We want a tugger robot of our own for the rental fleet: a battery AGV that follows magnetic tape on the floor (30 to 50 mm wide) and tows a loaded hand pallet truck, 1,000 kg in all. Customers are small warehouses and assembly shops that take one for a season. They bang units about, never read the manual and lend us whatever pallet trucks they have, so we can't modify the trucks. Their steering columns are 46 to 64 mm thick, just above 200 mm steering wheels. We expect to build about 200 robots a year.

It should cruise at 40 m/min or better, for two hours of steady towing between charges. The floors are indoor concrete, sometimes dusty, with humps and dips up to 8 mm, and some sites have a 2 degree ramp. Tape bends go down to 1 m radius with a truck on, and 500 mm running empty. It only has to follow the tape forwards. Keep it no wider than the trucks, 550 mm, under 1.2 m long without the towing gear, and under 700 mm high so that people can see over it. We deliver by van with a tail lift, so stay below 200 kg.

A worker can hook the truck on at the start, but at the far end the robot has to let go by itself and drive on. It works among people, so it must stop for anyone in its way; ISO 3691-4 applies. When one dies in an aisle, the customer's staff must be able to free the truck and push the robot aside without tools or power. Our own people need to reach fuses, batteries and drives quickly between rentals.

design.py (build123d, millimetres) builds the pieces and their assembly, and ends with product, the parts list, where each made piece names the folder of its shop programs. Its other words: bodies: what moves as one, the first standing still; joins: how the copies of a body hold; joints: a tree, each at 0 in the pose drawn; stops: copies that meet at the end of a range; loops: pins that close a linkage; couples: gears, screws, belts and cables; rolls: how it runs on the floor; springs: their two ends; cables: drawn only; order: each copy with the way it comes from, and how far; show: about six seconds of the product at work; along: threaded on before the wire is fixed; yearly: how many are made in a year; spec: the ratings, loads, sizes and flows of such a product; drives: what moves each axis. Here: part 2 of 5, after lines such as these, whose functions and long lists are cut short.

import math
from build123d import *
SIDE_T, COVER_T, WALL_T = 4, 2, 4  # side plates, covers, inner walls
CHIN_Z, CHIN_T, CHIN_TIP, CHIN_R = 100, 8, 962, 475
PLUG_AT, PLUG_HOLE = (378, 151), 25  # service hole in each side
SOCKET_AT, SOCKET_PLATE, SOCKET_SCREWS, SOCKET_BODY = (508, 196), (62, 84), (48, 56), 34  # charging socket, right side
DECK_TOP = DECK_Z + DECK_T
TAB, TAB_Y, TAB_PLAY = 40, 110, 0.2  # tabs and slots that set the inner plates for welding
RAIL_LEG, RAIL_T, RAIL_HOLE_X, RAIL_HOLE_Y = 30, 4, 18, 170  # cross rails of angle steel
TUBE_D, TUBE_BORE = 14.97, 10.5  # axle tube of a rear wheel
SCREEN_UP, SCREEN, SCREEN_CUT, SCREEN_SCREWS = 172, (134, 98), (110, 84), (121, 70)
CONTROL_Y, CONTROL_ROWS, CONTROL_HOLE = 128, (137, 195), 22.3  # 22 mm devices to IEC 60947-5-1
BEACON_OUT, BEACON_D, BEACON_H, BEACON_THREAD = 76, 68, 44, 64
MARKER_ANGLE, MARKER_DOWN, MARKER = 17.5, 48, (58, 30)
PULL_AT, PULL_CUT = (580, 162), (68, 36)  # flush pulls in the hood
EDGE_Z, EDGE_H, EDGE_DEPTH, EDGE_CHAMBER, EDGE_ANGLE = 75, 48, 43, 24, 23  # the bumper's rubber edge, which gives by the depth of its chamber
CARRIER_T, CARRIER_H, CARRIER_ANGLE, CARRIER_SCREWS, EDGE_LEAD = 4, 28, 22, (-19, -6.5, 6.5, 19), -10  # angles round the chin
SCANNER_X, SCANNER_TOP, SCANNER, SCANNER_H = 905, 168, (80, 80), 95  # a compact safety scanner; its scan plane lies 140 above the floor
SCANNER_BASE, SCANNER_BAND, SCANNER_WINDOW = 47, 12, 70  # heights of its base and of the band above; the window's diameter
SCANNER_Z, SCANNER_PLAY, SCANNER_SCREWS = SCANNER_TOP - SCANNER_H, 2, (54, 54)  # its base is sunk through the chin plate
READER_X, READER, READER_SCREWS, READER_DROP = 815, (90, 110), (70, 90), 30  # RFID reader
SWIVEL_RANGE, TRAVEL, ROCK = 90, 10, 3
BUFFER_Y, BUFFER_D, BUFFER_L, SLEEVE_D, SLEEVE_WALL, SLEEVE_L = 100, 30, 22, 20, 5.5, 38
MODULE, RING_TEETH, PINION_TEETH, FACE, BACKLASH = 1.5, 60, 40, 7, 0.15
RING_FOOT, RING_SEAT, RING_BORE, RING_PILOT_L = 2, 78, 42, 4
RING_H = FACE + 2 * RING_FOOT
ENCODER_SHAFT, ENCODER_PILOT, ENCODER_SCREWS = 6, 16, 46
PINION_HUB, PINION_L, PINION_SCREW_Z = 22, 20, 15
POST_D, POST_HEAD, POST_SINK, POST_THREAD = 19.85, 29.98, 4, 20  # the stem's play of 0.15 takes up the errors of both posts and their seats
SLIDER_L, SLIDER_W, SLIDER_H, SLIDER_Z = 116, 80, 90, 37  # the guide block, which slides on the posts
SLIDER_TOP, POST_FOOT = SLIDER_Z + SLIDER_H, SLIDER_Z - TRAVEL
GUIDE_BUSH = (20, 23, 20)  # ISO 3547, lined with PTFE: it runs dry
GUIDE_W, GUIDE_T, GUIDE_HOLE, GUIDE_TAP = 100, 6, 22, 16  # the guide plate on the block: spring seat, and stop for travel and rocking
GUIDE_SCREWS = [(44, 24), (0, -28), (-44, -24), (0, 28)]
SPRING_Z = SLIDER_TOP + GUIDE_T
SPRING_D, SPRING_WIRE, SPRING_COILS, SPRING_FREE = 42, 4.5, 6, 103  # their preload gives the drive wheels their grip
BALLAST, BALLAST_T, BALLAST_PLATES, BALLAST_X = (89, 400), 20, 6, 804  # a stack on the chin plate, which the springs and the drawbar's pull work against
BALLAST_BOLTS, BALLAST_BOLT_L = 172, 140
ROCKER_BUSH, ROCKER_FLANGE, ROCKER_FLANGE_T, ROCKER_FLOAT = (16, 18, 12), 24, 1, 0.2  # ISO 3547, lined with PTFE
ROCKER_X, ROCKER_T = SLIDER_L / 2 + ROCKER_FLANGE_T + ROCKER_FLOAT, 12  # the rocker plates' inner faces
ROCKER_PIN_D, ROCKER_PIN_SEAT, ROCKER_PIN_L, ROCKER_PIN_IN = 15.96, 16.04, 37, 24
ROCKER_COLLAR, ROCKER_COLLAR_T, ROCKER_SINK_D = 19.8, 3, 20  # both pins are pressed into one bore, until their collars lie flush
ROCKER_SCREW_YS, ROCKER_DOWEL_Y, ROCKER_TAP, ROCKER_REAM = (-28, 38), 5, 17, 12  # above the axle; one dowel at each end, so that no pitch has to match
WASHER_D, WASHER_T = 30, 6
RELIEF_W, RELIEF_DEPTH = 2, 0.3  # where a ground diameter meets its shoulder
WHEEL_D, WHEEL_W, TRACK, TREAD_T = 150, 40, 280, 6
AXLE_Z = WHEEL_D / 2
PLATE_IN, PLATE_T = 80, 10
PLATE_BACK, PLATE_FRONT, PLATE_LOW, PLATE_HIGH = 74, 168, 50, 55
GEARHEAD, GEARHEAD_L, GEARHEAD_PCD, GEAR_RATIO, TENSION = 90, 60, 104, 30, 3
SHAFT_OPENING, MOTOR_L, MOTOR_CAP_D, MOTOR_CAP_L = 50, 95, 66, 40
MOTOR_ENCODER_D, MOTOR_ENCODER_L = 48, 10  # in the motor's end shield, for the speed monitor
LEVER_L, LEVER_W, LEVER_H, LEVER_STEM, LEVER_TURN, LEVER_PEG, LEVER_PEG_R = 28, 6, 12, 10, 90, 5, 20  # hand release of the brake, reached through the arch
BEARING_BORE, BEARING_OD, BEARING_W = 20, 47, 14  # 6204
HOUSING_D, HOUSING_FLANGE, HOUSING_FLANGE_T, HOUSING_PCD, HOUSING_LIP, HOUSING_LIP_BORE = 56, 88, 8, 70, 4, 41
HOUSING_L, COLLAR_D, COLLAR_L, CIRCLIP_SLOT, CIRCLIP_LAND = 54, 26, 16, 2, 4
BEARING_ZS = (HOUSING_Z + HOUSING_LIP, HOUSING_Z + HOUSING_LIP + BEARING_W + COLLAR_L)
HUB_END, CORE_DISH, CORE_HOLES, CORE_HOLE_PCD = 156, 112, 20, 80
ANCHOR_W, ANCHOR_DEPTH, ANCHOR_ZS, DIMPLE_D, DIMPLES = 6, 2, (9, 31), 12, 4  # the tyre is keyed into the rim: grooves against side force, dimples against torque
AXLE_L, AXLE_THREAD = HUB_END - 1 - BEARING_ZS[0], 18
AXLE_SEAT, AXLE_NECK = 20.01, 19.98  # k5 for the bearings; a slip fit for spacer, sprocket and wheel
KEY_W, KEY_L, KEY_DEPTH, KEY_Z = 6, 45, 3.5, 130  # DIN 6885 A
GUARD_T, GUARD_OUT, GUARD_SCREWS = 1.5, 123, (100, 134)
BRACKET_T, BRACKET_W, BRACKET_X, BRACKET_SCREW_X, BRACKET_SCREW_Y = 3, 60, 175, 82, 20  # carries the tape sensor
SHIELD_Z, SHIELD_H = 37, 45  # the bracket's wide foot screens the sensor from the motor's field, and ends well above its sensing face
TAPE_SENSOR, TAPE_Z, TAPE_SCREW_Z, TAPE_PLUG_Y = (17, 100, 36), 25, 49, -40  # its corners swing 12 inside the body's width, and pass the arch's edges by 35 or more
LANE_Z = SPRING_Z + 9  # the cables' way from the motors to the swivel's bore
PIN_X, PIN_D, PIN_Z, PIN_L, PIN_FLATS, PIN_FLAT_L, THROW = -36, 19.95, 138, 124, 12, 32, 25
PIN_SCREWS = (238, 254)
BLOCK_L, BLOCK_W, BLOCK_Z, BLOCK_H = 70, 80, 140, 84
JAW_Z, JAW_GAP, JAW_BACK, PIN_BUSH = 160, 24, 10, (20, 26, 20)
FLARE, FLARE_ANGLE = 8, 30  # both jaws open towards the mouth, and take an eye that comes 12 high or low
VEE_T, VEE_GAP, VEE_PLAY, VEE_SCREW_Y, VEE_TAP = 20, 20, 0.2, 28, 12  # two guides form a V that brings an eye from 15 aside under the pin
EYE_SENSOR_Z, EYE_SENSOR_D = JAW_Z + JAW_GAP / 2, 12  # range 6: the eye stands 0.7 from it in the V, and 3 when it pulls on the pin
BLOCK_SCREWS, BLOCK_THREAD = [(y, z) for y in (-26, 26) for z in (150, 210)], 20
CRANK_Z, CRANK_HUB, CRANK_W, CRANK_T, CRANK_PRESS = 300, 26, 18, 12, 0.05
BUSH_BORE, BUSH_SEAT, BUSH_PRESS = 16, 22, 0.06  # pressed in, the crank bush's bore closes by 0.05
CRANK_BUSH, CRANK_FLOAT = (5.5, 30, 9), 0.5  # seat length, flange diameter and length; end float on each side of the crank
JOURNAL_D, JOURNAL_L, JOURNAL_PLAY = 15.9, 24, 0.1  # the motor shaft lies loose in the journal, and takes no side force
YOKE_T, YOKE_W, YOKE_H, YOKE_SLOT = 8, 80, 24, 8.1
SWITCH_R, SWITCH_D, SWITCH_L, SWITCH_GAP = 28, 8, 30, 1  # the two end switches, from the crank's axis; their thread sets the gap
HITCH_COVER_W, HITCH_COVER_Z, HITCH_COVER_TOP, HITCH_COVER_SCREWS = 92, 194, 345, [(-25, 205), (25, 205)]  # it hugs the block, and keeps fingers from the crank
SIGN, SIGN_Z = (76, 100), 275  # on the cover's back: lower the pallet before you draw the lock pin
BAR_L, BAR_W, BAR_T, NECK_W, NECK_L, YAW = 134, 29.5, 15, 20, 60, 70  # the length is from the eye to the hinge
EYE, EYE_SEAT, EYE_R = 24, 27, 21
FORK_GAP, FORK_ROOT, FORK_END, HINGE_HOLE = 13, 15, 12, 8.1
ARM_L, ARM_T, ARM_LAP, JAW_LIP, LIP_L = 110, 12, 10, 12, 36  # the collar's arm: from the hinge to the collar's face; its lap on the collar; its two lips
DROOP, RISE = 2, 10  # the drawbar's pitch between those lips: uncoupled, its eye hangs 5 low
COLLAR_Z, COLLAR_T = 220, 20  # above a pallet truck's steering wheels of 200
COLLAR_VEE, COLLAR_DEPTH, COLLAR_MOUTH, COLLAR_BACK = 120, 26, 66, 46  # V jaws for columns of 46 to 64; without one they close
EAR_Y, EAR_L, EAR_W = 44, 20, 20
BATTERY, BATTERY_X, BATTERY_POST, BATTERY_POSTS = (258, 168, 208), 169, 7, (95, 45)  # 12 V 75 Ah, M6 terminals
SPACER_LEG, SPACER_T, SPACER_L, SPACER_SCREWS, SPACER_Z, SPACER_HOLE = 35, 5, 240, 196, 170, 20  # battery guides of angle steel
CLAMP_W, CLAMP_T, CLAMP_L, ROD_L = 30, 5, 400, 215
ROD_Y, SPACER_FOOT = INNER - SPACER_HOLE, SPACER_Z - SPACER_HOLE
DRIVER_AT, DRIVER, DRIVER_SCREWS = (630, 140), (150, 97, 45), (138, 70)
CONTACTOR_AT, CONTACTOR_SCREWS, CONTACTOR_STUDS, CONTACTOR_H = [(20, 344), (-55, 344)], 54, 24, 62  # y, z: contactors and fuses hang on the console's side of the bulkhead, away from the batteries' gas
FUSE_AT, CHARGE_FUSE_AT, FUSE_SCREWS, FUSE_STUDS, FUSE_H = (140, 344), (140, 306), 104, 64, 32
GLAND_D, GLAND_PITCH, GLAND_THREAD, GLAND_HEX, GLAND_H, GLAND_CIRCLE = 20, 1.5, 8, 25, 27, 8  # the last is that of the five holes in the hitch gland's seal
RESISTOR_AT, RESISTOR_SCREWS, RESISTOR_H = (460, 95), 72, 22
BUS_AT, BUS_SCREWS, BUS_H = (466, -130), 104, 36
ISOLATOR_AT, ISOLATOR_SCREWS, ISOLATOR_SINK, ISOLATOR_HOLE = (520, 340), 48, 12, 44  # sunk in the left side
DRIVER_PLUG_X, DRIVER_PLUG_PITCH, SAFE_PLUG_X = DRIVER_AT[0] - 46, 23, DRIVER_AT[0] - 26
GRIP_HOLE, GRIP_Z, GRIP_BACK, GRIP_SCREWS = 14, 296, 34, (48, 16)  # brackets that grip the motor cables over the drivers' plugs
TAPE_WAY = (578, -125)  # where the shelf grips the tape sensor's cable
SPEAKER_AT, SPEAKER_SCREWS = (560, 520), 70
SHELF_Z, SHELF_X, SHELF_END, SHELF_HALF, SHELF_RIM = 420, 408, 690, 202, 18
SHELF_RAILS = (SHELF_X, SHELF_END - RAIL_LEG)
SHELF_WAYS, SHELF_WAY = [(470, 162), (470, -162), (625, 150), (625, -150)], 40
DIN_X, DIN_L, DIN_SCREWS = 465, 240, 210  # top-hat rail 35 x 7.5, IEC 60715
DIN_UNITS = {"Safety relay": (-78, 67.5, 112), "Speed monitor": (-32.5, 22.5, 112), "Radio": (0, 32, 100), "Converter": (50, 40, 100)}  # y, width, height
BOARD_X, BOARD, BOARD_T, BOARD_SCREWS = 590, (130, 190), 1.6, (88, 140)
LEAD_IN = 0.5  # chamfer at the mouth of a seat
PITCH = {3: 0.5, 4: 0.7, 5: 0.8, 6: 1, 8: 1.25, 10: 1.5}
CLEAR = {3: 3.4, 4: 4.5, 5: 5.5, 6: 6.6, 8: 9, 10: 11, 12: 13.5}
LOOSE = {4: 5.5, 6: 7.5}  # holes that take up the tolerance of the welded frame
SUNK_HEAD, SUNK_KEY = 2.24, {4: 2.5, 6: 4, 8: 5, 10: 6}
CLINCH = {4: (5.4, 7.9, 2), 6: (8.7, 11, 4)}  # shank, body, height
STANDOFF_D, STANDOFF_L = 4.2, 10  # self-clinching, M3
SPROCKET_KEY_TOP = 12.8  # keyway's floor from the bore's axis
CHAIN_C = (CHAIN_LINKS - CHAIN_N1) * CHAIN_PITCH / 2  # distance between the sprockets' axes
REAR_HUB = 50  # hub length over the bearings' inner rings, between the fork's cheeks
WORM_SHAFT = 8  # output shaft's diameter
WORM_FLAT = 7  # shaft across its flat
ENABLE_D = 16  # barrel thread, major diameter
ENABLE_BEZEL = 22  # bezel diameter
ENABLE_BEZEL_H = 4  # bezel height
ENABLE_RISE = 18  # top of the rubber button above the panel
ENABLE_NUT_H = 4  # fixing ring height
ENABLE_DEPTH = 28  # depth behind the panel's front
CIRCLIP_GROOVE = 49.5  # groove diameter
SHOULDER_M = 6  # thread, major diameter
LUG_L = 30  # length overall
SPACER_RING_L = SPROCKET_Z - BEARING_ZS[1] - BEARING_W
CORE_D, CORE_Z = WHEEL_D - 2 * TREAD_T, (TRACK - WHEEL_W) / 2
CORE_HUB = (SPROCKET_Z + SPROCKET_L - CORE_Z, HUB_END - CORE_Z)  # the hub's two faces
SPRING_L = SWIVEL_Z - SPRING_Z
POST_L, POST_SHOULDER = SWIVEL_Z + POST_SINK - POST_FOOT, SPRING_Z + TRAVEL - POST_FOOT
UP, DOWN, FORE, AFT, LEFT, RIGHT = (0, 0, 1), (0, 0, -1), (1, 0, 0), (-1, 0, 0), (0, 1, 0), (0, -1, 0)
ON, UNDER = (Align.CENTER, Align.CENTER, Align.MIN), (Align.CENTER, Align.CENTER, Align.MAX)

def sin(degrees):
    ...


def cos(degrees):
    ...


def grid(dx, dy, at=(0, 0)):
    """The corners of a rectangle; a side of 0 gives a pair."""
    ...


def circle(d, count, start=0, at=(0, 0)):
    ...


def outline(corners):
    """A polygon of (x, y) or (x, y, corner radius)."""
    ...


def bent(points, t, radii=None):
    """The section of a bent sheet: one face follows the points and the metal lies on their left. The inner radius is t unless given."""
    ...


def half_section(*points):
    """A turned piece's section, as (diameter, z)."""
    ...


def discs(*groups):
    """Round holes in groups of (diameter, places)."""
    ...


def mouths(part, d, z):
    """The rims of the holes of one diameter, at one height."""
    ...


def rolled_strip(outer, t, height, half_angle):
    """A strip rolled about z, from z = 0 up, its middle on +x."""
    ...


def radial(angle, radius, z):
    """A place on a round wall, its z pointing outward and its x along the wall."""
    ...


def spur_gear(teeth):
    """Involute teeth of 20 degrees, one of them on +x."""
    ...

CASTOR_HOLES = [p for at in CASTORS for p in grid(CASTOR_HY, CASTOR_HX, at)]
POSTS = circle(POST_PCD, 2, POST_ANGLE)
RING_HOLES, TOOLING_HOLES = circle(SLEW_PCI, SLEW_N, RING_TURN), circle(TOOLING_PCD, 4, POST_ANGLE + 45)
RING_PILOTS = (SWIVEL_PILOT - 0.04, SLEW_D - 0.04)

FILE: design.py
def make_swivel_ring():
    low, high = RING_PILOTS
    with BuildPart() as ring:
        revolve(half_section((RING_BORE + 2, -RING_PILOT_L), (low - 1, -RING_PILOT_L), (low, 0.5 - RING_PILOT_L), (low, 0), (RING_SEAT, 0), (RING_SEAT, RING_H), (high, RING_H), (high, RING_H + RING_PILOT_L - 0.5),
                             (high - 1, RING_H + RING_PILOT_L), (RING_BORE + 2, RING_H + RING_PILOT_L), (RING_BORE, RING_H + RING_PILOT_L - 1), (RING_BORE, 1 - RING_PILOT_L)), Axis.Z)
        extrude(Pos(0, 0, RING_FOOT) * (spur_gear(RING_TEETH) - discs((high, [(0, 0)]))), FACE, dir=UP)
        extrude(discs((CLEAR[5], RING_HOLES)), RING_H, mode=Mode.SUBTRACT)
    return ring.part


def make_encoder_pinion():
    with BuildPart() as pinion:
        extrude(spur_gear(PINION_TEETH), FACE, dir=UP)
        Cylinder(PINION_HUB / 2, PINION_L, align=ON)
        Hole(ENCODER_SHAFT / 2)
        with Locations(radial(0, PINION_HUB / 2, PINION_SCREW_Z)):
            Hole(2, PINION_HUB / 2)
    return pinion.part


def make_stop_sleeve():
    with BuildPart() as sleeve:
        Cylinder(SLEEVE_D / 2, SLEEVE_L, align=ON)
        Hole(SLEEVE_D / 2 - SLEEVE_WALL)
    return sleeve.part


def make_stop_buffer():
    with BuildPart() as buffer:
        Cylinder(BUFFER_D / 2, BUFFER_L, align=ON)
        Hole(SLEEVE_D / 2 + 0.02)
    return buffer.part


def blind_hole(d, depth, core, deep):
    """A reamed or tapped hole from z = 0 down, with its drill's run-out."""
    with BuildPart() as hole:
        revolve(half_section((0, 0), (d, 0), (d, -depth), (core, -depth), (core, -deep), (0, -deep - 0.3 * core)), Axis.Z)
    return hole.part


def drilled_hole(d, depth):
    with BuildPart() as hole:
        revolve(half_section((0, 0), (d, 0), (d, -depth), (0, -depth - 0.3 * d)), Axis.Z)
    return hole.part


def tapped_hole(d, depth):
    return blind_hole(d, depth, d - PITCH[d], depth + 3 * PITCH[d])


def relief(d, shoulder, side):
    """The groove on one side of a shoulder, as points of a section that runs upward."""
    edge, floor = shoulder + side * RELIEF_W, d - 2 * RELIEF_DEPTH
    return [(d, edge), (floor, edge), (floor, shoulder)][::-side]


def make_guide_post():
    with BuildPart() as post:
        revolve(half_section((0, 0), (POST_D - 2, 0), (POST_D, 1), *relief(POST_D, POST_SHOULDER, -1), (POST_HEAD, POST_SHOULDER), (POST_HEAD, POST_L - 0.5), (POST_HEAD - 1, POST_L), (0, POST_L)), Axis.Z)
        with Locations((0, 0, POST_L)):
            add(tapped_hole(10, POST_THREAD), mode=Mode.SUBTRACT)
        with Locations(Location((0, 0, 0), (180, 0, 0))):
            add(tapped_hole(8, POST_THREAD), mode=Mode.SUBTRACT)
    return post.part


def make_spring():
    with BuildPart() as spring:
        Cylinder(SPRING_D / 2, SPRING_L, align=ON)
        Hole(SPRING_D / 2 - SPRING_WIRE)
    return spring.part


def make_ballast_plate():
    with BuildPart() as plate:
        with BuildSketch():
            RectangleRounded(*BALLAST, 4)
            add(discs((CLEAR[8], grid(0, BALLAST_BOLTS) + [(x - BALLAST_X, y) for x, y in CASTOR_HOLES])), mode=Mode.SUBTRACT)  # the castors' screws end in the lowest plate
        extrude(amount=BALLAST_T)
    return plate.part


def make_end_washer():
    with BuildPart() as washer:
        Cylinder(WASHER_D / 2, WASHER_T, align=ON)
        chamfer(washer.edges().sort_by(Axis.Z)[-1], 1)
        with Locations((0, 0, WASHER_T)):
            CounterSinkHole(CLEAR[8] / 2, SUNK_HEAD * 4, counter_sink_angle=90)
    return washer.part


# The guide block slides on the posts; the carriage rocks on it about a fore-and-aft axis, so that both wheels carry alike on an uneven floor

BRACKET_HOLES = grid(0, 2 * BRACKET_SCREW_Y, (BRACKET_SCREW_X, 0))
CARRIAGE_HOLES = [p for y in ROCKER_SCREW_YS for p in grid(2 * ROCKER_X + ROCKER_T, 0, (0, y))]
DOWEL_HOLES = grid(2 * ROCKER_X + ROCKER_T, 0, (0, ROCKER_DOWEL_Y))
ROCKER_LOW, ROCKER_HIGH = AXLE_Z - SLIDER_Z, (SLIDER_TOP - AXLE_Z) * cos(ROCK) - GUIDE_W / 2 * sin(ROCK)  # its top edge meets the guide plate at the end of the range
HOUSING_HOLES = circle(HOUSING_PCD, 4, 45)
GEARHEAD_HOLES = circle(GEARHEAD_PCD, 4, 45)


def at(origin, z=UP, x=None):
    """A place whose z points the given way."""
    return Plane(origin, x_dir=x, z_dir=z).location


def make_guide_block():
    with BuildPart() as block:
        Box(SLIDER_L, SLIDER_W, SLIDER_H, align=ON)
        extrude(discs((GUIDE_BUSH[1], POSTS)), SLIDER_H, mode=Mode.SUBTRACT)
        with Locations(*[(x, y, SLIDER_H) for x, y in GUIDE_SCREWS]):
            add(tapped_hole(6, GUIDE_TAP), mode=Mode.SUBTRACT)
        with Locations(*[at((x, 0, ROCKER_LOW), (x, 0, 0)) for x, _ in grid(SLIDER_L, 0)]):
            CounterBoreHole(ROCKER_BUSH[0] / 2, ROCKER_SINK_D / 2, ROCKER_COLLAR_T, SLIDER_L / 2)
        chamfer(mouths(block, GUIDE_BUSH[1], 0) + mouths(block, GUIDE_BUSH[1], SLIDER_H), LEAD_IN)
        chamfer([e for e in mouths(block, ROCKER_SINK_D, ROCKER_LOW) if abs(e.arc_center.X) > SLIDER_L / 2 - 1], LEAD_IN)
    return block.part


def make_guide_plate():
    with BuildPart() as plate:
        with BuildSketch():
            RectangleRounded(2 * (ROCKER_X + ROCKER_T), GUIDE_W, 2)
            with Locations((BRACKET_SCREW_X - 10, 0)):  # tongue for the sensor bracket
                RectangleRounded(40, BRACKET_W, 4)
            add(discs((GUIDE_HOLE, POSTS), (5, BRACKET_HOLES)), mode=Mode.SUBTRACT)
        extrude(amount=GUIDE_T)
        with Locations(*[(x, y, GUIDE_T) for x, y in GUIDE_SCREWS]):
            CounterSinkHole(CLEAR[6] / 2, SUNK_HEAD * 3, counter_sink_angle=90)
    return plate.part


def make_rocker_pin():
    shoulder = ROCKER_PIN_IN - ROCKER_COLLAR_T
    with BuildPart() as pin:
        revolve(half_section((0, 0), (ROCKER_PIN_SEAT - 2, 0), (ROCKER_PIN_SEAT, 1), *relief(ROCKER_PIN_SEAT, shoulder, -1), (ROCKER_COLLAR, shoulder), (ROCKER_COLLAR, ROCKER_PIN_IN),
                             *relief(ROCKER_PIN_D, ROCKER_PIN_IN, 1), (ROCKER_PIN_D, ROCKER_PIN_L - 1), (ROCKER_PIN_D - 2, ROCKER_PIN_L), (0, ROCKER_PIN_L)), Axis.Z)
    return pin.part


def rocker_ends(*heights):
    """Places on both ends of a rocker plate."""
    return [at((x, y, ROCKER_T / 2), (x, 0, 0)) for height in heights for x, y in grid(2 * PLATE_IN, 0, (0, height))]


def make_rocker_plate():
    with BuildPart() as plate:
        with Locations((0, -ROCKER_LOW)):
            Box(2 * PLATE_IN, ROCKER_LOW + ROCKER_HIGH, ROCKER_T, align=(Align.CENTER, Align.MIN, Align.MIN))
        Hole(ROCKER_BUSH[1] / 2)
        chamfer(mouths(plate, ROCKER_BUSH[1], 0), LEAD_IN)
        with Locations(*rocker_ends(*ROCKER_SCREW_YS)):
            add(tapped_hole(6, ROCKER_TAP), mode=Mode.SUBTRACT)
        with Locations(*rocker_ends(ROCKER_DOWEL_Y)):
            add(blind_hole(6, ROCKER_REAM, 5.8, ROCKER_REAM + 0.2), mode=Mode.SUBTRACT)
    return plate.part


def make_wheel_plate():
    with BuildPart() as plate:
        with BuildSketch():
            with Locations(((PLATE_FRONT - PLATE_BACK) / 2, (PLATE_HIGH - PLATE_LOW) / 2)):
                RectangleRounded(PLATE_FRONT + PLATE_BACK, PLATE_HIGH + PLATE_LOW, 6)
            add(discs((HOUSING_D, [(0, 0)]), (6, HOUSING_HOLES + DOWEL_HOLES), (CLEAR[6], CARRIAGE_HOLES)), mode=Mode.SUBTRACT)
            with Locations((CHAIN_C + TENSION / 2, 0)):  # the gearmotor slides outward to take up the chain
                SlotCenterToCenter(TENSION, SHAFT_OPENING, mode=Mode.SUBTRACT)
                with Locations(*GEARHEAD_HOLES):
                    SlotCenterToCenter(TENSION, CLEAR[8], mode=Mode.SUBTRACT)
        extrude(amount=PLATE_T)
        chamfer(mouths(plate, HOUSING_D, PLATE_T), LEAD_IN)
        with Locations(*[at((x, PLATE_HIGH, PLATE_T / 2), LEFT) for x in GUARD_SCREWS]):
            add(tapped_hole(4, 8), mode=Mode.SUBTRACT)
    return plate.part


HOUSING_BODY = HOUSING_D - 0.04
GROOVE_Z = HOUSING_L - CIRCLIP_LAND - CIRCLIP_SLOT


def make_bearing_housing():
    neck = HOUSING_L - HOUSING_FLANGE_T
    with BuildPart() as housing:
        revolve(half_section((HOUSING_LIP_BORE, 0), (HOUSING_BODY - 2, 0), (HOUSING_BODY, 1), (HOUSING_BODY, neck), (HOUSING_FLANGE, neck), (HOUSING_FLANGE, HOUSING_L - 0.5), (HOUSING_FLANGE - 1, HOUSING_L),
                             (BEARING_OD + 2, HOUSING_L), (BEARING_OD, HOUSING_L - 1), (BEARING_OD, GROOVE_Z + CIRCLIP_SLOT), (CIRCLIP_GROOVE, GROOVE_Z + CIRCLIP_SLOT), (CIRCLIP_GROOVE, GROOVE_Z),
                             (BEARING_OD, GROOVE_Z), (BEARING_OD, HOUSING_LIP), (HOUSING_LIP_BORE, HOUSING_LIP)), Axis.Z)
        with Locations(*[(x, y, HOUSING_L) for x, y in HOUSING_HOLES]):
            CounterSinkHole(CLEAR[6] / 2, SUNK_HEAD * 3, HOUSING_FLANGE_T, counter_sink_angle=90)
    return housing.part


AXLE_SEAT_END = 2 * BEARING_W + COLLAR_L


def make_drive_axle():
    with BuildPart() as axle:
        revolve(half_section((0, 0), (AXLE_SEAT - 2, 0), (AXLE_SEAT, 1), *relief(AXLE_SEAT, BEARING_W, -1), (COLLAR_D, BEARING_W), (COLLAR_D, BEARING_W + COLLAR_L), *relief(AXLE_SEAT, BEARING_W + COLLAR_L, 1),
                             (AXLE_SEAT, AXLE_SEAT_END), (AXLE_NECK, AXLE_SEAT_END), (AXLE_NECK, AXLE_L - 1), (AXLE_NECK - 2, AXLE_L), (0, AXLE_L)), Axis.Z)
        with Locations((0, 0, AXLE_L)):
            add(tapped_hole(8, AXLE_THREAD), mode=Mode.SUBTRACT)
        with BuildSketch(Plane.YZ.offset(BEARING_BORE / 2 - KEY_DEPTH)):
            with Locations((0, KEY_Z - BEARING_ZS[0])):
                SlotOverall(KEY_L, KEY_W, rotation=90)
        extrude(amount=KEY_W, mode=Mode.SUBTRACT)
    return axle.part


def make_axle_spacer():
    with BuildPart() as spacer:
        Cylinder(COLLAR_D / 2, SPACER_RING_L, align=ON)
        Hole(BEARING_BORE / 2 + 0.1)
    return spacer.part


def anchors():
    """What the tyre fills in the rim."""
    with BuildPart() as keys:
        with Locations(*[(0, 0, z) for z in ANCHOR_ZS]):
            Cylinder(CORE_D / 2 + 1, ANCHOR_W)
            Cylinder(CORE_D / 2 - ANCHOR_DEPTH, ANCHOR_W, mode=Mode.SUBTRACT)
        with Locations(*[radial(360 * k / DIMPLES, CORE_D / 2 + 1, WHEEL_W / 2) for k in range(DIMPLES)]):
            add(drilled_hole(DIMPLE_D, ANCHOR_DEPTH + 1))
    return keys.part


def make_wheel_core():
    inner, outer = CORE_HUB
    with BuildPart() as core:
        revolve(half_section((BEARING_BORE + 2, inner), (CORE_DISH - 8, inner), (CORE_DISH, 0), (CORE_D, 0), (CORE_D, WHEEL_W), (CORE_DISH, WHEEL_W), (CORE_DISH - 8, outer), (BEARING_BORE, outer), (BEARING_BORE, inner + 1)), Axis.Z)
        Box(SPROCKET_KEY_TOP, KEY_W, WHEEL_W, align=(Align.MIN, Align.CENTER, Align.MIN), mode=Mode.SUBTRACT)
        extrude(discs((CORE_HOLES, circle(CORE_HOLE_PCD, 6, 30))), WHEEL_W, mode=Mode.SUBTRACT)
        add(anchors(), mode=Mode.SUBTRACT)
    return core.part


def make_tyre():
    with BuildPart() as tyre:
        Cylinder(WHEEL_D / 2, WHEEL_W, align=ON)
        fillet(tyre.edges().filter_by(GeomType.CIRCLE), 3)
        Hole(CORE_D / 2)
        add(anchors())
    return tyre.part


def make_chain_guard():
    top, back, front = PLATE_HIGH + GUARD_T, WHEEL_D / 2 + 4, CHAIN_C + 40
    with BuildPart() as guard:
        extrude(Plane.YZ.offset(back) * bent([(top, PLATE_IN), (top, GUARD_OUT), (-42, GUARD_OUT)], GUARD_T), front - back, dir=FORE)
        extrude(outline([(back, -42), (front, -42, 12), (front, 24), (front - 16, 44), (front - 16, top), (back, top)]), GUARD_OUT, mode=Mode.INTERSECT)
        with Locations(*[at((x, top, PLATE_IN + PLATE_T / 2), LEFT) for x in GUARD_SCREWS]):
            Hole(CLEAR[4] / 2, GUARD_T)
    return guard.part


TAPE_HOLES = grid(2 * BRACKET_SCREW_Y, 0, (0, TAPE_SCREW_Z))  # y, z

def make_sensor_bracket():
    top = SPRING_Z + BRACKET_T
    with BuildPart() as bracket:
        extrude(Plane.XZ * bent([(BRACKET_X, SHIELD_Z), (BRACKET_X, top), (BRACKET_SCREW_X - 12, top)], BRACKET_T), BRACKET_W / 2, both=True)
        with BuildSketch(Plane.YZ.offset(BRACKET_X)):
            with Locations((0, SHIELD_Z + SHIELD_H / 2)):
                RectangleRounded(TAPE_SENSOR[1], SHIELD_H, 6)
        extrude(amount=-BRACKET_T)
        extrude(Plane.XY.offset(top) * discs((CLEAR[5], BRACKET_HOLES)), -BRACKET_T, mode=Mode.SUBTRACT)
        extrude(Plane.YZ.offset(BRACKET_X) * discs((CLEAR[4], TAPE_HOLES)), -BRACKET_T, mode=Mode.SUBTRACT)
    return bracket.part


def make_axle_tube():
    with BuildPart() as tube:
        Cylinder(TUBE_D / 2, REAR_HUB, align=ON)
        chamfer(tube.edges().filter_by(GeomType.CIRCLE), 0.5)
        Hole(TUBE_BORE / 2)
    return tube.part


# Hitch


VEE_SCREWS = grid(2 * VEE_SCREW_Y, 0, (0, JAW_Z + VEE_T / 2))  # y, z
FLARE_L = FLARE * cos(FLARE_ANGLE) / sin(FLARE_ANGLE)


def make_hitch_block():
    low, high, throat = JAW_Z - BLOCK_Z, JAW_Z + JAW_GAP - BLOCK_Z, FLARE_L - BLOCK_L
    with BuildPart() as block:
        Box(BLOCK_L, BLOCK_W, BLOCK_H, align=(Align.MAX, Align.CENTER, Align.MIN))
        extrude(Plane.XZ * outline([(-JAW_BACK, low), (-JAW_BACK, high), (throat, high), (-BLOCK_L, high + FLARE), (-BLOCK_L, low - FLARE), (throat, low)]), BLOCK_W, both=True, mode=Mode.SUBTRACT)
        extrude(discs((PIN_BUSH[1], [(PIN_X, 0)])), BLOCK_H, mode=Mode.SUBTRACT)
        chamfer(mouths(block, PIN_BUSH[1], BLOCK_H), LEAD_IN)
        extrude(Plane.YZ * discs((CLEAR[EYE_SENSOR_D], [(0, EYE_SENSOR_Z - BLOCK_Z)])), -JAW_BACK, mode=Mode.SUBTRACT)
        with Locations(*[at((0, y, z - BLOCK_Z), FORE) for y, z in VEE_SCREWS]):
            CounterSinkHole(CLEAR[6] / 2, SUNK_HEAD * 3, JAW_BACK, counter_sink_angle=90)
        with Locations(*[at((0, y, z - BLOCK_Z), FORE) for y, z in BLOCK_SCREWS]):
            add(tapped_hole(10, BLOCK_THREAD + 2), mode=Mode.SUBTRACT)
        with Locations(*[at((-BLOCK_L, y, z - BLOCK_Z), AFT) for y, z in HITCH_COVER_SCREWS]):
            add(tapped_hole(6, 12), mode=Mode.SUBTRACT)
    return block.part


VEE_BACK = -PIN_X - JAW_BACK


def make_eye_guide():
    """Half the V, about the pin's axis. Its outer face stops the drawbar's neck at the end of its swing."""
    apex = (EYE_R + VEE_PLAY) / sin(45)
    corner, end = (NECK_W / 2 - apex * cos(YAW)) / (sin(YAW) - cos(YAW)), (NECK_W / 2 - BLOCK_W / 2 * cos(YAW)) / sin(YAW)
    with BuildPart() as guide:
        extrude(outline([(VEE_BACK, VEE_GAP / 2), (VEE_BACK, BLOCK_W / 2), (end, BLOCK_W / 2), (corner, apex - corner), (apex - VEE_GAP / 2, VEE_GAP / 2)]), VEE_T, dir=UP)
        with Locations(at((VEE_BACK, VEE_SCREW_Y, VEE_T / 2), FORE)):
            add(tapped_hole(6, VEE_TAP), mode=Mode.SUBTRACT)
    return guide.part


PIN_TIP = (12, 7)  # the cone that finds the eye: diameter, length


def make_hitch_pin():
    with BuildPart() as pin:
        revolve(half_section((0, 0), (PIN_TIP[0], 0), (PIN_D, PIN_TIP[1]), (PIN_D, PIN_L), (0, PIN_L)), Axis.Z)
        with Locations(*[(x, 0, PIN_L) for x in (-PIN_FLATS, PIN_FLATS)]):
            Box(PIN_FLATS, PIN_D, PIN_FLAT_L, align=UNDER, mode=Mode.SUBTRACT)
        extrude(Plane.YZ * discs((CLEAR[5], [(0, z - PIN_Z) for z in PIN_SCREWS])), PIN_D, both=True, mode=Mode.SUBTRACT)
    return pin.part


def make_pin_yoke():
    foot, stem, w, h = PIN_Z + PIN_L - PIN_FLAT_L - (CRANK_Z - THROW), 12, YOKE_W / 2, YOKE_H / 2
    with BuildPart() as yoke:
        with BuildSketch():
            add(outline([(-stem, foot), (stem, foot), (stem, -h, 6), (w, -h, 8), (w, h, 8), (-w, h, 8), (-w, -h, 8), (-stem, -h, 6)]))
            SlotCenterToCenter(2 * THROW + 2, YOKE_SLOT, mode=Mode.SUBTRACT)
            add(discs((5, [(0, z - CRANK_Z + THROW) for z in PIN_SCREWS])), mode=Mode.SUBTRACT)
        extrude(amount=YOKE_T)
    return yoke.part


def make_hitch_crank():
    with BuildPart() as crank:
        with BuildSketch() as sketch:
            Circle(CRANK_HUB / 2)
            with Locations((THROW / 2, 0)):
                SlotCenterToCenter(THROW, CRANK_W)
            fillet([v for v in sketch.vertices() if 0 < v.X < CRANK_HUB / 2 and abs(abs(v.Y) - CRANK_W / 2) < 0.01], 6)
            add(discs((BUSH_BORE, [(0, 0)]), (SHOULDER_M, [(THROW, 0)])), mode=Mode.SUBTRACT)
        extrude(amount=CRANK_T)
    return crank.part


def make_crank_bush():
    (length, flange, flange_t), seat = CRANK_BUSH, BUSH_SEAT + BUSH_PRESS
    with BuildPart() as bush:
        revolve(half_section((BUSH_BORE, -length), (seat - 1, -length), (seat, 0.5 - length), (seat, 0), (flange, 0), (flange, flange_t), (BUSH_BORE + 1, flange_t), (BUSH_BORE, flange_t - 0.5)), Axis.Z)
    return bush.part


JOURNAL_SEAT, JOURNAL_BORE, JOURNAL_FLAT = BUSH_BORE + CRANK_PRESS, WORM_SHAFT + 2 * JOURNAL_PLAY, WORM_FLAT - WORM_SHAFT / 2 + JOURNAL_PLAY


def make_crank_journal():
    step = JOURNAL_L - CRANK_T
    with BuildPart() as journal:
        revolve(half_section((0, 0), (JOURNAL_D - 1, 0), (JOURNAL_D, 0.5), (JOURNAL_D, step), (JOURNAL_SEAT, step + 0.5), (JOURNAL_SEAT, JOURNAL_L), (0, JOURNAL_L)), Axis.Z)
        with BuildSketch():
            Circle(JOURNAL_BORE / 2)
            split(bisect_by=Plane.YZ.offset(JOURNAL_FLAT), keep=Keep.BOTTOM)
        extrude(amount=JOURNAL_L, mode=Mode.SUBTRACT)
    return journal.part


def make_hitch_cover():
    depth, half, bend = BLOCK_L + COVER_T, HITCH_COVER_W / 2, 2 * COVER_T
    with BuildPart() as cover:
        extrude(Plane.XY.offset(HITCH_COVER_Z) * bent([(0, half), (-depth, half), (-depth, -half), (0, -half)], COVER_T), HITCH_COVER_TOP - bend - HITCH_COVER_Z, dir=UP)
        extrude(Plane.XZ * bent([(0, HITCH_COVER_TOP), (-depth, HITCH_COVER_TOP), (-depth, HITCH_COVER_TOP - 20)], COVER_T), half - bend, both=True)
        with Locations((-depth + bend + 0.5, 0, HITCH_COVER_TOP - bend - 0.5)):  # the sides rise to meet the top
            with GridLocations(0, HITCH_COVER_W - COVER_T, 1, 2):
                Box(depth - bend - 0.5, COVER_T, bend + 0.5, align=(Align.MIN, Align.CENTER, Align.MIN))
        with Locations((-depth + bend + 0.5, 0, HITCH_COVER_TOP)):
            Box(depth - bend - 0.5, HITCH_COVER_W - bend - 1.2, COVER_T, align=(Align.MIN, Align.CENTER, Align.MAX))
        extrude(Plane.YZ.offset(-depth) * discs((CLEAR[6], HITCH_COVER_SCREWS)), COVER_T, mode=Mode.SUBTRACT)
    return cover.part


def make_drawbar():
    neck, wide, end, taper = NECK_W / 2, BAR_W / 2, -BAR_L - FORK_END, -NECK_L - BAR_W
    with BuildPart() as bar:
        with BuildSketch() as sketch:
            Circle(EYE_R)
            add(outline([(0, neck), (-NECK_L, neck), (taper, wide), (end, wide), (end, -wide), (taper, -wide), (-NECK_L, -neck), (0, -neck)]))
            fillet([v for v in sketch.vertices() if abs(Vector(v).length - EYE_R) < 0.01 and v.X < 0 and abs(abs(v.Y) - neck) < 0.01], 5)
            Circle(EYE_SEAT / 2, mode=Mode.SUBTRACT)
            with Locations((end, 0)):
                RectangleRounded(2 * (FORK_END + FORK_ROOT), FORK_GAP, 1, mode=Mode.SUBTRACT)
        extrude(amount=BAR_T)
        chamfer(mouths(bar, EYE_SEAT, BAR_T), LEAD_IN)
        extrude(Plane.XZ * discs((HINGE_HOLE, [(-BAR_L, BAR_T / 2)])), BAR_W, both=True, mode=Mode.SUBTRACT)
    return bar.part


def make_collar_arm():
    """It stands upright in the drawbar's fork, about the hinge, and is narrow enough to pass between the truck's steering wheels."""
    lip = lambda pitch, along, off: (along * cos(pitch) - off * sin(pitch), along * sin(pitch) + off * cos(pitch))
    root, face, back, low = FORK_ROOT - 3, BAR_T / 2, COLLAR_BACK - ARM_L, COLLAR_Z - JAW_Z - BAR_T / 2
    end, high = back - ARM_LAP, low + COLLAR_T + TAB_PLAY
    with BuildPart() as arm:
        extrude(outline([lip(RISE, root, face), lip(RISE, LIP_L, face), (*lip(RISE, LIP_L, face + JAW_LIP), 4), (0, 26, 12), (back + 16, high + ARM_LAP, 8), (end, high + ARM_LAP), (end, high), (back, high),
                         (back, low), (end, low), (end, low - ARM_LAP), (-26, 4, 20), (-14, -face - JAW_LIP, 12), (*lip(-DROOP, LIP_L, -face - JAW_LIP), 4), lip(-DROOP, LIP_L, -face), lip(-DROOP, root, -face)]), ARM_T, dir=UP)
        Hole(HINGE_HOLE / 2)
    return arm.part


EAR_HOLES = grid(2 * EAR_Y, 0, (0, COLLAR_T / 2))  # y, z


def collar_jaw():
    """Half the collar with its ears, on the +x side of its face."""
    mouth, ear, heel = COLLAR_MOUTH / 2, EAR_Y + EAR_W / 2, EAR_Y - EAR_W / 2
    half = [(COLLAR_DEPTH - mouth * cos(COLLAR_VEE / 2) / sin(COLLAR_VEE / 2), mouth, 3), (0, mouth), (0, ear), (EAR_L, ear, 3), (EAR_L, heel), (COLLAR_BACK, ARM_T)]
    return outline([(COLLAR_DEPTH, 0, 6), *half, *[(x, -y, *r) for x, y, *r in half[::-1]]])


def make_collar():
    with BuildPart() as collar:
        extrude(collar_jaw(), COLLAR_T, dir=UP)
        extrude(Plane.YZ * discs((8, EAR_HOLES)), EAR_L, mode=Mode.SUBTRACT)
    return collar.part


def make_collar_cap():
    with BuildPart() as cap:
        extrude(collar_jaw(), COLLAR_T, dir=UP)
        extrude(Plane.YZ * discs((CLEAR[8], EAR_HOLES)), EAR_L, mode=Mode.SUBTRACT)
    return cap.part


# Battery bay and electrical shelf


def make_battery_guide():
    with BuildPart() as guide:
        extrude(Plane.YZ * outline([(0, 0), (SPACER_LEG, 0), (SPACER_LEG, SPACER_T), (SPACER_T, SPACER_T), (SPACER_T, SPACER_LEG), (0, SPACER_LEG)]), SPACER_L / 2, both=True)
        extrude(Plane.XZ * discs((5, grid(SPACER_SCREWS, 0, (0, SPACER_HOLE)))), SPACER_T, both=True, mode=Mode.SUBTRACT)
        extrude(discs((CLEAR[6], [(0, SPACER_HOLE)])), SPACER_T, mode=Mode.SUBTRACT)
    return guide.part


def make_cable_bracket():
    top, (screw_x, screw_span) = GRIP_Z - DECK_TOP, GRIP_SCREWS
    with BuildPart() as bracket:
        extrude(Plane.XZ * bent([(-screw_x - 10, 0), (COVER_T - GRIP_BACK, 0), (COVER_T - GRIP_BACK, top), (GRIP_HOLE, top)], COVER_T), DRIVER_PLUG_PITCH + 0.5, both=True)
        extrude(discs((CLEAR[4], grid(0, screw_span, (-screw_x, 0)))), COVER_T, mode=Mode.SUBTRACT)
        with BuildSketch(Plane.XY.offset(top)):  # the cables go in from the edge, with their plugs on
            with Locations(*grid(0, DRIVER_PLUG_PITCH)):
                Circle(GRIP_HOLE / 2)
                Rectangle(GRIP_HOLE + 1, 10, align=(Align.MIN, Align.CENTER))
        extrude(amount=COVER_T, mode=Mode.SUBTRACT)
    return bracket.part


def make_battery_clamp():
    with BuildPart() as bar:
        with BuildSketch():
            RectangleRounded(CLAMP_W, CLAMP_L, 4)
            add(discs((CLEAR[6], grid(0, 2 * ROD_Y))), mode=Mode.SUBTRACT)
        extrude(amount=CLAMP_T)
    return bar.part


SHELF_HOLES = [p for x in SHELF_RAILS for p in grid(0, 2 * RAIL_HOLE_Y, (x + RAIL_HOLE_X, 0))]
BOARD_HOLES = grid(*BOARD_SCREWS) + grid(BOARD_SCREWS[0], 0)
DIN_HOLES = grid(0, DIN_SCREWS, (DIN_X, 0))


def make_electrical_shelf():
    with BuildPart() as shelf:
        extrude(Plane.YZ.offset(SHELF_X) * bent([(-SHELF_HALF, SHELF_RIM), (-SHELF_HALF, 0), (SHELF_HALF, 0), (SHELF_HALF, SHELF_RIM)], COVER_T), SHELF_END - SHELF_X, dir=FORE)
        extrude(discs((LOOSE[4], SHELF_HOLES), (SHELF_WAY, SHELF_WAYS), (GRIP_HOLE, [TAPE_WAY]), (CLINCH[4][0], DIN_HOLES), (STANDOFF_D, [(BOARD_X + x, y) for x, y in BOARD_HOLES])), COVER_T, mode=Mode.SUBTRACT)
    return shelf.part


def make_controller_board():
    with BuildPart() as board:
        with BuildSketch():
            Rectangle(*BOARD)
            add(discs((3.2, BOARD_HOLES)), mode=Mode.SUBTRACT)
        extrude(amount=BOARD_T)
    return board.part


# Bought units, to their outside sizes. The gearmotor's flange lies on z = 0 and its shaft points to +z

MOTOR_END = -GEARHEAD_L - MOTOR_L
MOTOR_PLUGS, MOTOR_PLUG_X = ((15, MOTOR_END + 24), (12, MOTOR_END + 8)), -36  # diameter and z of the power plug and of the Hall, encoder and brake plug; their ends
CAP_END = MOTOR_END - MOTOR_CAP_L


def make_gearhead():
    with BuildPart() as case:
        Box(GEARHEAD, GEARHEAD, GEARHEAD_L, align=UNDER)
        fillet(case.edges().filter_by(Axis.Z), 6)
        Cylinder(20, 3, align=ON)
        Hole(10.05)
        extrude(discs((8, GEARHEAD_HOLES)), -20, mode=Mode.SUBTRACT)
    return case.part


def make_gearhead_shaft():
    with BuildPart() as shaft:
        revolve(half_section((0, 0.3 - GEARHEAD_L / 2), (20, 0.3 - GEARHEAD_L / 2), (20, 33), (18, 34), (0, 34)), Axis.Z)
        with BuildSketch(Plane.YZ):
            with Locations((0, 18.5)):
                SlotOverall(25, KEY_W, rotation=90)
        extrude(amount=10 + KEY_W - KEY_DEPTH)
    return shaft.part


def make_motor_stator():
    with BuildPart() as stator:
        with Locations((0, 0, -GEARHEAD_L)):
            Box(GEARHEAD - 4, GEARHEAD - 4, MOTOR_L, align=UNDER)
        chamfer(stator.edges().filter_by(Axis.Z), 12)
        with Locations((0, GEARHEAD / 2 - 2, MOTOR_END + 16)):  # terminal box
            Box(32, 33, 32, align=(Align.CENTER, Align.MIN, Align.CENTER))
        extrude(Plane.YZ * discs(*[(d, [(LANE_Z - AXLE_Z, z)]) for d, z in MOTOR_PLUGS]), MOTOR_PLUG_X)  # unplugged here, the carriage comes out downward
        Hole(10.05)
        with Locations((0, 0, -GEARHEAD_L - MOTOR_L / 2)):
            Cylinder(20.5, MOTOR_L - 28, mode=Mode.SUBTRACT)
        with Locations((0, 0, MOTOR_END)):
            Cylinder(MOTOR_ENCODER_D / 2, MOTOR_ENCODER_L + 1, align=ON, mode=Mode.SUBTRACT)
    return stator.part


def make_motor_encoder():
    with BuildPart() as encoder:
        with Locations((0, 0, MOTOR_END + 1)):
            Cylinder(MOTOR_ENCODER_D / 2, MOTOR_ENCODER_L, align=ON)
        Hole(10.05)
    return encoder.part


def make_motor_rotor():
    with BuildPart() as rotor:
        with Locations((0, 0, -GEARHEAD_L / 2)):
            Cylinder(10, GEARHEAD_L / 2 + MOTOR_L, align=UNDER)
        with Locations((0, 0, -GEARHEAD_L - MOTOR_L / 2)):  # magnets
            Cylinder(20, MOTOR_L - 30)
        with Locations((0, 0, MOTOR_END)):
            Cylinder(4, 32, align=UNDER)
        with Locations((0, 0, MOTOR_END - 3)):  # brake disc
            Cylinder(20, 5)
    return rotor.part


def make_motor_brake():
    with BuildPart() as brake:
        with Locations((0, 0, MOTOR_END)):
            Cylinder(28, 29, align=UNDER)
            Cylinder(21, 6, align=UNDER, mode=Mode.SUBTRACT)
            Hole(5)
    return brake.part


def make_motor_cap():
    with BuildPart() as cap:
        with Locations((0, 0, MOTOR_END)):
            Cylinder(MOTOR_CAP_D / 2, MOTOR_CAP_L, align=UNDER)
            fillet(cap.edges().sort_by(Axis.Z)[0], 4)
            Cylinder(MOTOR_CAP_D / 2 - 2, MOTOR_CAP_L - 3, align=UNDER, mode=Mode.SUBTRACT)
            Hole(LEVER_STEM / 2 + 0.05)
        aside = (LEVER_W + LEVER_PEG) / 2
        extrude(Plane.XY.offset(CAP_END) * discs((LEVER_PEG, [(aside, LEVER_PEG_R), (-LEVER_PEG_R, -aside)])), -6)  # the lever's stops
    return cap.part


def make_brake_lever():
    """A quarter turn lifts the brake's armature by a cam, and latches there."""
    with BuildPart() as lever:
        with Locations((0, 0, CAP_END + 3.1)):
            Cylinder(LEVER_STEM - 1, 3, align=ON)
            Cylinder(LEVER_STEM / 2, 4, align=UNDER)
        with BuildSketch(Plane.XY.offset(CAP_END - 0.2)):
            Circle(LEVER_STEM - 2)
            with Locations((0, LEVER_L / 2)):
                SlotOverall(LEVER_L, LEVER_W, rotation=90)
        extrude(amount=-LEVER_H)
    return lever.part


def make_encoder():
    with BuildPart() as case:
        with BuildSketch():
            RectangleRounded(38, ENCODER_SCREWS + 12, 6)
            add(discs((CLEAR[4], grid(0, ENCODER_SCREWS))), mode=Mode.SUBTRACT)
        extrude(amount=4)
        Cylinder(18, 38, align=ON)
        Cylinder(ENCODER_PILOT / 2 - 0.1, 4, align=UNDER)
        Cylinder(ENCODER_SHAFT / 2 + 0.05, 40, mode=Mode.SUBTRACT)
    return case.part


def make_encoder_shaft():
    with BuildPart() as shaft:
        with Locations((0, 0, 19.9)):
            Cylinder(ENCODER_SHAFT / 2 - 0.01, 50, align=UNDER)
        with Locations((ENCODER_SHAFT / 2, 0, -8)):
            Box(1, ENCODER_SHAFT, 30, align=UNDER, mode=Mode.SUBTRACT)
    return shaft.part


def make_tape_sensor():
    with BuildPart() as sensor:
        Box(*TAPE_SENSOR, align=(Align.MIN, Align.CENTER, Align.MIN))
        chamfer(sensor.edges().filter_by(Axis.Z), 2)
        extrude(Plane.YZ * discs((4, [(y, z - TAPE_Z) for y, z in TAPE_HOLES])), 10, mode=Mode.SUBTRACT)
        extrude(Plane.XY.offset(TAPE_SENSOR[2]) * discs((10, [(TAPE_SENSOR[0] / 2, TAPE_PLUG_Y)])), 10)  # plug
    return sensor.part


def make_rfid_reader():
    with BuildPart() as reader:
        with BuildSketch():
            RectangleRounded(*READER, 8)
        extrude(amount=-26)
        extrude(discs((CLEAR[4], grid(*READER_SCREWS))), -26, mode=Mode.SUBTRACT)
        extrude(Plane.XY.offset(-4) * discs((9, grid(*READER_SCREWS))), -26, mode=Mode.SUBTRACT)
    return reader.part


def make_sleeve(outside, bore, length):
    with BuildPart() as sleeve:
        Cylinder(outside / 2, length, align=ON)
        Hole(bore / 2)
    return sleeve.part


def make_scanner_base():
    with BuildPart() as base:
        with BuildSketch():
            RectangleRounded(*SCANNER, 6)
        extrude(amount=SCANNER_BASE)
        extrude(discs((4, grid(*SCANNER_SCREWS))), 9, mode=Mode.SUBTRACT)
    return base.part


def make_scanner_case():
    with BuildPart() as case:
        with BuildSketch(Plane.XY.offset(SCANNER_BASE)):
            RectangleRounded(*SCANNER, 6)
        extrude(amount=SCANNER_BAND)
    return case.part


def make_scanner_window():
    low = SCANNER_BASE + SCANNER_BAND
    with BuildPart() as window:
        with Locations((0, 0, low)):
            Cone(SCANNER_WINDOW / 2, SCANNER_WINDOW / 2 - 4, SCANNER_H - low, align=ON)
        fillet(window.edges().sort_by(Axis.Z)[-1], 4)
    return window.part


def make_safety_edge():
    h, tip = EDGE_H / 2, CHIN_R + EDGE_DEPTH
    with BuildPart() as edge:
        revolve(Rot(0, 0, -EDGE_ANGLE) * (Plane.XZ * outline([(CHIN_R, -h), (tip, -h, 12), (tip, h, 12), (CHIN_R, h)])), Axis.Z, 2 * EDGE_ANGLE)
        for outer, t, high, angle in ((CHIN_R + CARRIER_T, CARRIER_T, CARRIER_H + 0.4, CARRIER_ANGLE + 0.1), (CHIN_R + CARRIER_T + 3, 4, 12, CARRIER_ANGLE), (tip - 5, EDGE_CHAMBER, EDGE_H - 18, CARRIER_ANGLE)):  # carrier, screw tips, switching chamber
            with Locations((0, 0, -high / 2)):
                add(rolled_strip(outer, t, high, angle), mode=Mode.SUBTRACT)
    return edge.part


def make_screen_case():
    with BuildPart() as case:
        with BuildSketch():
            RectangleRounded(*SCREEN, 5)
        extrude(amount=7)
        chamfer(case.edges().group_by(Axis.Z)[-1], 1.5)
        with BuildSketch():
            RectangleRounded(SCREEN_CUT[0] - 1, SCREEN_CUT[1] - 1, 3)
        extrude(amount=-32)
        with Locations((0, 0, 7)):
            Box(98, 58, 2, align=UNDER, mode=Mode.SUBTRACT)
        extrude(discs((3, grid(*SCREEN_SCREWS))), 5.5, mode=Mode.SUBTRACT)
    return case.part


def make_screen_glass():
    with BuildPart() as glass:
        with Locations((0, 0, 5)):
            Box(98, 58, 1.2, align=ON)
    return glass.part


def make_stop_legend():
    with BuildPart() as legend:
        Cylinder(36, 1, align=ON)
        Hole(CONTROL_HOLE / 2)
    return legend.part


def make_release_sign():
    with BuildPart() as sign:
        with BuildSketch():
            RectangleRounded(*SIGN, 6)
        extrude(amount=1)
    return sign.part


def make_enabling_switch():
    with BuildPart() as switch:
        Cylinder(ENABLE_BEZEL / 2, ENABLE_BEZEL_H, align=ON)
        Cylinder(ENABLE_D / 2, ENABLE_DEPTH / 2, align=UNDER)
        Cylinder(ENABLE_D / 2 - 1, ENABLE_DEPTH, align=UNDER)
    return switch.part


def make_enabling_button():
    with BuildPart() as button:
        with Locations((0, 0, ENABLE_BEZEL_H)):
            Cylinder(ENABLE_BEZEL / 2 - 1, ENABLE_RISE - ENABLE_BEZEL_H, align=ON)
        fillet(button.edges().sort_by(Axis.Z)[-1], 5)
    return button.part


def make_enabling_nut():
    with BuildPart() as nut:
        extrude(Plane.XY.offset(-COVER_T) * hexagon(19), -ENABLE_NUT_H)
        Hole(ENABLE_D / 2)
    return nut.part


def make_beacon_base():
    with BuildPart() as base:
        Cylinder(BEACON_D / 2 + 1, 8, align=ON)
        Cylinder(BEACON_THREAD / 2, 13, align=ON)  # the lens screws on
        Cylinder(11, 18, align=UNDER)
        Cylinder(10, 30, align=ON)  # LED column
    return base.part


def make_beacon_lens():
    with BuildPart() as lens:
        for wall, mode in ((0, Mode.ADD), (2.5, Mode.SUBTRACT)):
            revolve(Plane.XZ * outline([(0, 8), (BEACON_D / 2 - wall, 8), (BEACON_D / 2 - 2 - wall, BEACON_H - wall, 28 - wall), (0, BEACON_H - wall)]), Axis.Z, mode=mode)
        Cylinder(BEACON_THREAD / 2, 14, align=ON, mode=Mode.SUBTRACT)
    return lens.part


def make_marker_lamp():
    with BuildPart() as lamp:
        with BuildSketch():
            RectangleRounded(*MARKER, 10)
        extrude(amount=7)
        fillet(lamp.edges().group_by(Axis.Z)[-1], 4)
        Cylinder(6, 14, align=UNDER)
    return lamp.part


def make_panel_nut():
    with BuildPart() as nut:
        with BuildSketch():
            RegularPolygon(7, 6, major_radius=False)
            Circle(6, mode=Mode.SUBTRACT)
        extrude(amount=3)
    return nut.part


def make_antenna():
    with BuildPart() as antenna:
        Cylinder(19, 8, align=ON)
        fillet(antenna.edges().sort_by(Axis.Z)[-1], 5)
        Cylinder(6, 14, align=UNDER)
    return antenna.part


def make_flush_pull():
    long, wide = PULL_CUT
    with BuildPart() as pull:
        with BuildSketch():
            RectangleRounded(long + 10, wide + 10, 6)
        extrude(amount=1.5)
        with BuildSketch():
            RectangleRounded(long - 0.4, wide - 0.4, 3)
        extrude(amount=-18)
        for side in (-1, 1):  # barbs that snap under the sheet
            extrude(Plane.YZ * outline([(side * (wide / 2 - 0.5), -COVER_T), (side * (wide / 2 + 0.5), -COVER_T), (side * (wide / 2 - 0.5), -9)]), 10, both=True)
        with BuildSketch(Plane.XY.offset(1.5)):
            RectangleRounded(long - 3, wide - 3, 2)
        extrude(amount=-18, mode=Mode.SUBTRACT)
    return pull.part


def make_hole_plug():
    r = PLUG_HOLE
    with BuildPart() as plug:
        revolve(half_section((0, 1.5), (r + 3, 1.5), (r + 5, 0.6), (r + 5, 0), (r - 0.1, 0), (r - 0.1, -SIDE_T), (r + 0.9, -SIDE_T), (r - 1, -10), (r - 2.6, -10), (r - 2.6, 0), (0, 0)), Axis.Z)
        with Locations((0, 0, -0.8)):
            with PolarLocations(r / 2, 6):
                Box(6, 2.3, 10, align=UNDER, mode=Mode.SUBTRACT)
    return plug.part


def make_charging_socket():
    with BuildPart() as socket:
        with BuildSketch():
            RectangleRounded(*SOCKET_PLATE, 4)
            add(discs((CLEAR[4], grid(*SOCKET_SCREWS))), mode=Mode.SUBTRACT)
        extrude(amount=2)
        Cylinder(SOCKET_BODY / 2, 24, align=UNDER)
        extrude(Plane.XY.offset(2) * discs((8, grid(14, 0))), -16, mode=Mode.SUBTRACT)  # contacts
        extrude(Plane.XY.offset(2) * discs((4, [(0, -10)])), -16, mode=Mode.SUBTRACT)  # pilot contact
    return socket.part


def make_charging_flap():
    with BuildPart() as flap:
        with BuildSketch(Plane.XY.offset(2)):
            with Locations((0, -2)):
                RectangleRounded(42, 50, 14)
        extrude(amount=3)
        with Locations((0, 23, 4)):
            Cylinder(2, 24, rotation=(0, 90, 0))
    return flap.part


def make_isolator_body():
    with BuildPart() as body:
        Box(64, 64, 55, align=UNDER)
        fillet(body.edges().filter_by(Axis.Z), 6)
        extrude(discs((4, grid(ISOLATOR_SCREWS, ISOLATOR_SCREWS))), -10, mode=Mode.SUBTRACT)
    return body.part


def make_isolator_knob():
    with BuildPart() as knob:
        Cylinder(6, SIDE_T + 1, align=ON)
        with Locations((0, 0, SIDE_T + 1)):
            Cylinder(20, 2, align=ON)
            Box(8, 38, 9, align=ON)
    return knob.part


def make_speaker():
    with BuildPart() as speaker:
        with BuildSketch():
            RectangleRounded(SPEAKER_SCREWS + 14, SPEAKER_SCREWS + 14, 7)
            add(discs((CLEAR[4], grid(SPEAKER_SCREWS, SPEAKER_SCREWS))), mode=Mode.SUBTRACT)
        extrude(amount=4)
        revolve(half_section((0, 14), (20, 14), (68, 0), (76, 0), (76, 3), (52, 24), (52, 38), (0, 38)), Axis.Z)
        revolve(half_section((0, 14), (20, 14), (68, 0), (0, 0)), Axis.Z, mode=Mode.SUBTRACT)
    return speaker.part


BATTERY_TERMINALS = grid(2 * BATTERY_POSTS[0], 0, (0, BATTERY[1] / 2 + 1 - BATTERY_POSTS[1]))


def make_battery():
    with BuildPart() as battery:
        Box(*BATTERY, align=ON)
        fillet(battery.edges().filter_by(Axis.Z), 8)
        extrude(Plane.XY.offset(BATTERY[2]) * discs((18, BATTERY_TERMINALS)), BATTERY_POST)
        extrude(Plane.XY.offset(BATTERY[2] + BATTERY_POST) * discs((6, BATTERY_TERMINALS)), -14, mode=Mode.SUBTRACT)
    return battery.part


def make_terminal_boot():
    """It grips the battery's post, and covers bolt and lug."""
    with BuildPart() as boot:
        for radius, half, top, mode in ((11, 8, 9.5, Mode.ADD), (9, 6.2, 7.7, Mode.SUBTRACT)):
            with BuildSketch(Plane.XY.offset(1 - BATTERY_POST)):
                Circle(radius)
                Rectangle(LUG_L - 4, 2 * half, align=(Align.MIN, Align.CENTER))
            extrude(amount=top + BATTERY_POST - 1, mode=mode)
    return boot.part


def foot(long, wide, holes):
    """The mounting foot of an electrical unit."""
    with BuildSketch() as sketch:
        RectangleRounded(long, wide, 3)
        add(discs((CLEAR[4], holes)), mode=Mode.SUBTRACT)
    return sketch.sketch


def make_motor_driver():
    long, wide, high = DRIVER
    with BuildPart() as driver:
        extrude(foot(long, wide, grid(*DRIVER_SCREWS)), 4)
        Box(long - 26, wide, high - 10, align=ON)
        with Locations((24, 0, high - 10)):  # cooling ribs
            with GridLocations(0, 11, 1, 9):
                Box(long - 74, 3, 10, align=ON)
        with Locations((SAFE_PLUG_X - DRIVER_AT[0], 0, high - 10)):  # plugs for safe torque off with the brake's supply, and for the motor's signals, which are looped through
            with GridLocations(0, DRIVER_PLUG_PITCH, 1, 2):
                Box(14, 20, 10, align=ON)
        with Locations((DRIVER_PLUG_X - DRIVER_AT[0], 0, high - 10)):  # four keyed plugs
            with GridLocations(0, DRIVER_PLUG_PITCH, 1, 4):
                Box(16, 20, 10, align=ON)
    return driver.part


def make_contactor():
    with BuildPart() as contactor:
        extrude(foot(40, CONTACTOR_SCREWS + 12, grid(0, CONTACTOR_SCREWS)), 4)
        Cylinder(19, 36, align=ON)
        with Locations((0, 0, 36)):
            Box(38, 42, 16, align=ON)
        extrude(Plane.XY.offset(52) * discs((10, grid(0, CONTACTOR_STUDS))), CONTACTOR_H - 52)
    return contactor.part


def make_fuse_block():
    with BuildPart() as block:
        extrude(foot(32, FUSE_SCREWS + 14, grid(0, FUSE_SCREWS)), 4)
        Box(32, 88, FUSE_H - 10, align=ON)
        extrude(discs((12, grid(0, FUSE_STUDS))), FUSE_H)
        Box(20, 36, FUSE_H - 2, align=ON)
    return block.part


def make_precharge_resistor():
    with BuildPart() as resistor:
        extrude(foot(30, RESISTOR_SCREWS + 12, grid(0, RESISTOR_SCREWS)), 4)
        Box(18, 58, RESISTOR_H - 6, align=ON)
        extrude(discs((8, grid(0, 48))), RESISTOR_H)
    return resistor.part


def make_power_block():
    with BuildPart() as block:
        extrude(foot(46, BUS_SCREWS + 14, grid(0, BUS_SCREWS)), 4)
        Box(46, 88, BUS_H, align=ON)
        with Locations((0, 0, BUS_H)):
            with GridLocations(0, 20, 1, 3):
                Box(46, 2, 8, align=UNDER, mode=Mode.SUBTRACT)
    return block.part


def make_din_rail():
    with BuildPart() as rail:
        extrude(Plane.XZ * outline([(-13.5, 0), (13.5, 0), (13.5, 6.5), (17.5, 6.5), (17.5, 7.5), (12.5, 7.5), (12.5, 1), (-12.5, 1), (-12.5, 7.5), (-17.5, 7.5), (-17.5, 6.5), (-13.5, 6.5)]), DIN_L / 2, both=True)
        extrude(discs((CLEAR[4], grid(0, DIN_SCREWS))), 1, mode=Mode.SUBTRACT)
    return rail.part


def make_din_unit(name):
    """A module whose foot clips over the rail's two lips."""
    _, wide, high = DIN_UNITS[name]
    half = [(0, 7.5), (17.6, 7.5), (17.6, 6.4), (17, 6.4), (17.6, 3.5), (48, 3.5), (48, high - 24), (32, high - 24), (32, high), (0, high)]
    with BuildPart() as unit:
        extrude(Plane.XZ * outline(half[1:-1] + [(-x, z) for x, z in half[-2:0:-1]]), wide / 2, both=True)
    return unit.part

def make_proximity_sensor(d):
    with BuildPart() as sensor:
        Cylinder(d / 2, SWITCH_L, align=ON)
        Cylinder(0.4 * d, SWITCH_L + 2.5, align=ON)
    return sensor.part


def make_gland(*holes):
    """Body, seal and dome nut as tightened on the cables; holes are groups of (diameter, places)."""
    with BuildPart() as gland:
        Cylinder(GLAND_D / 2, GLAND_H, align=ON)
        fillet(gland.edges().sort_by(Axis.Z)[-1], 3)
        Cylinder(GLAND_D / 2, GLAND_THREAD, align=UNDER)
        extrude(hexagon(GLAND_HEX), 6)
        extrude(Plane.XY.offset(8) * hexagon(GLAND_HEX), 10)
        extrude(discs(*holes), GLAND_H, both=True, mode=Mode.SUBTRACT)
    return gland.part


def make_grommet(hole, bore, t):
    with BuildPart() as grommet:
        with Locations((0, 0, 1), (0, 0, -t - 1)):
            Cylinder(hole / 2 + 2.5, 2)
        fillet(grommet.edges(), 0.8)
        Cylinder(hole / 2, t, align=UNDER)
        Hole(bore / 2)
    return grommet.part
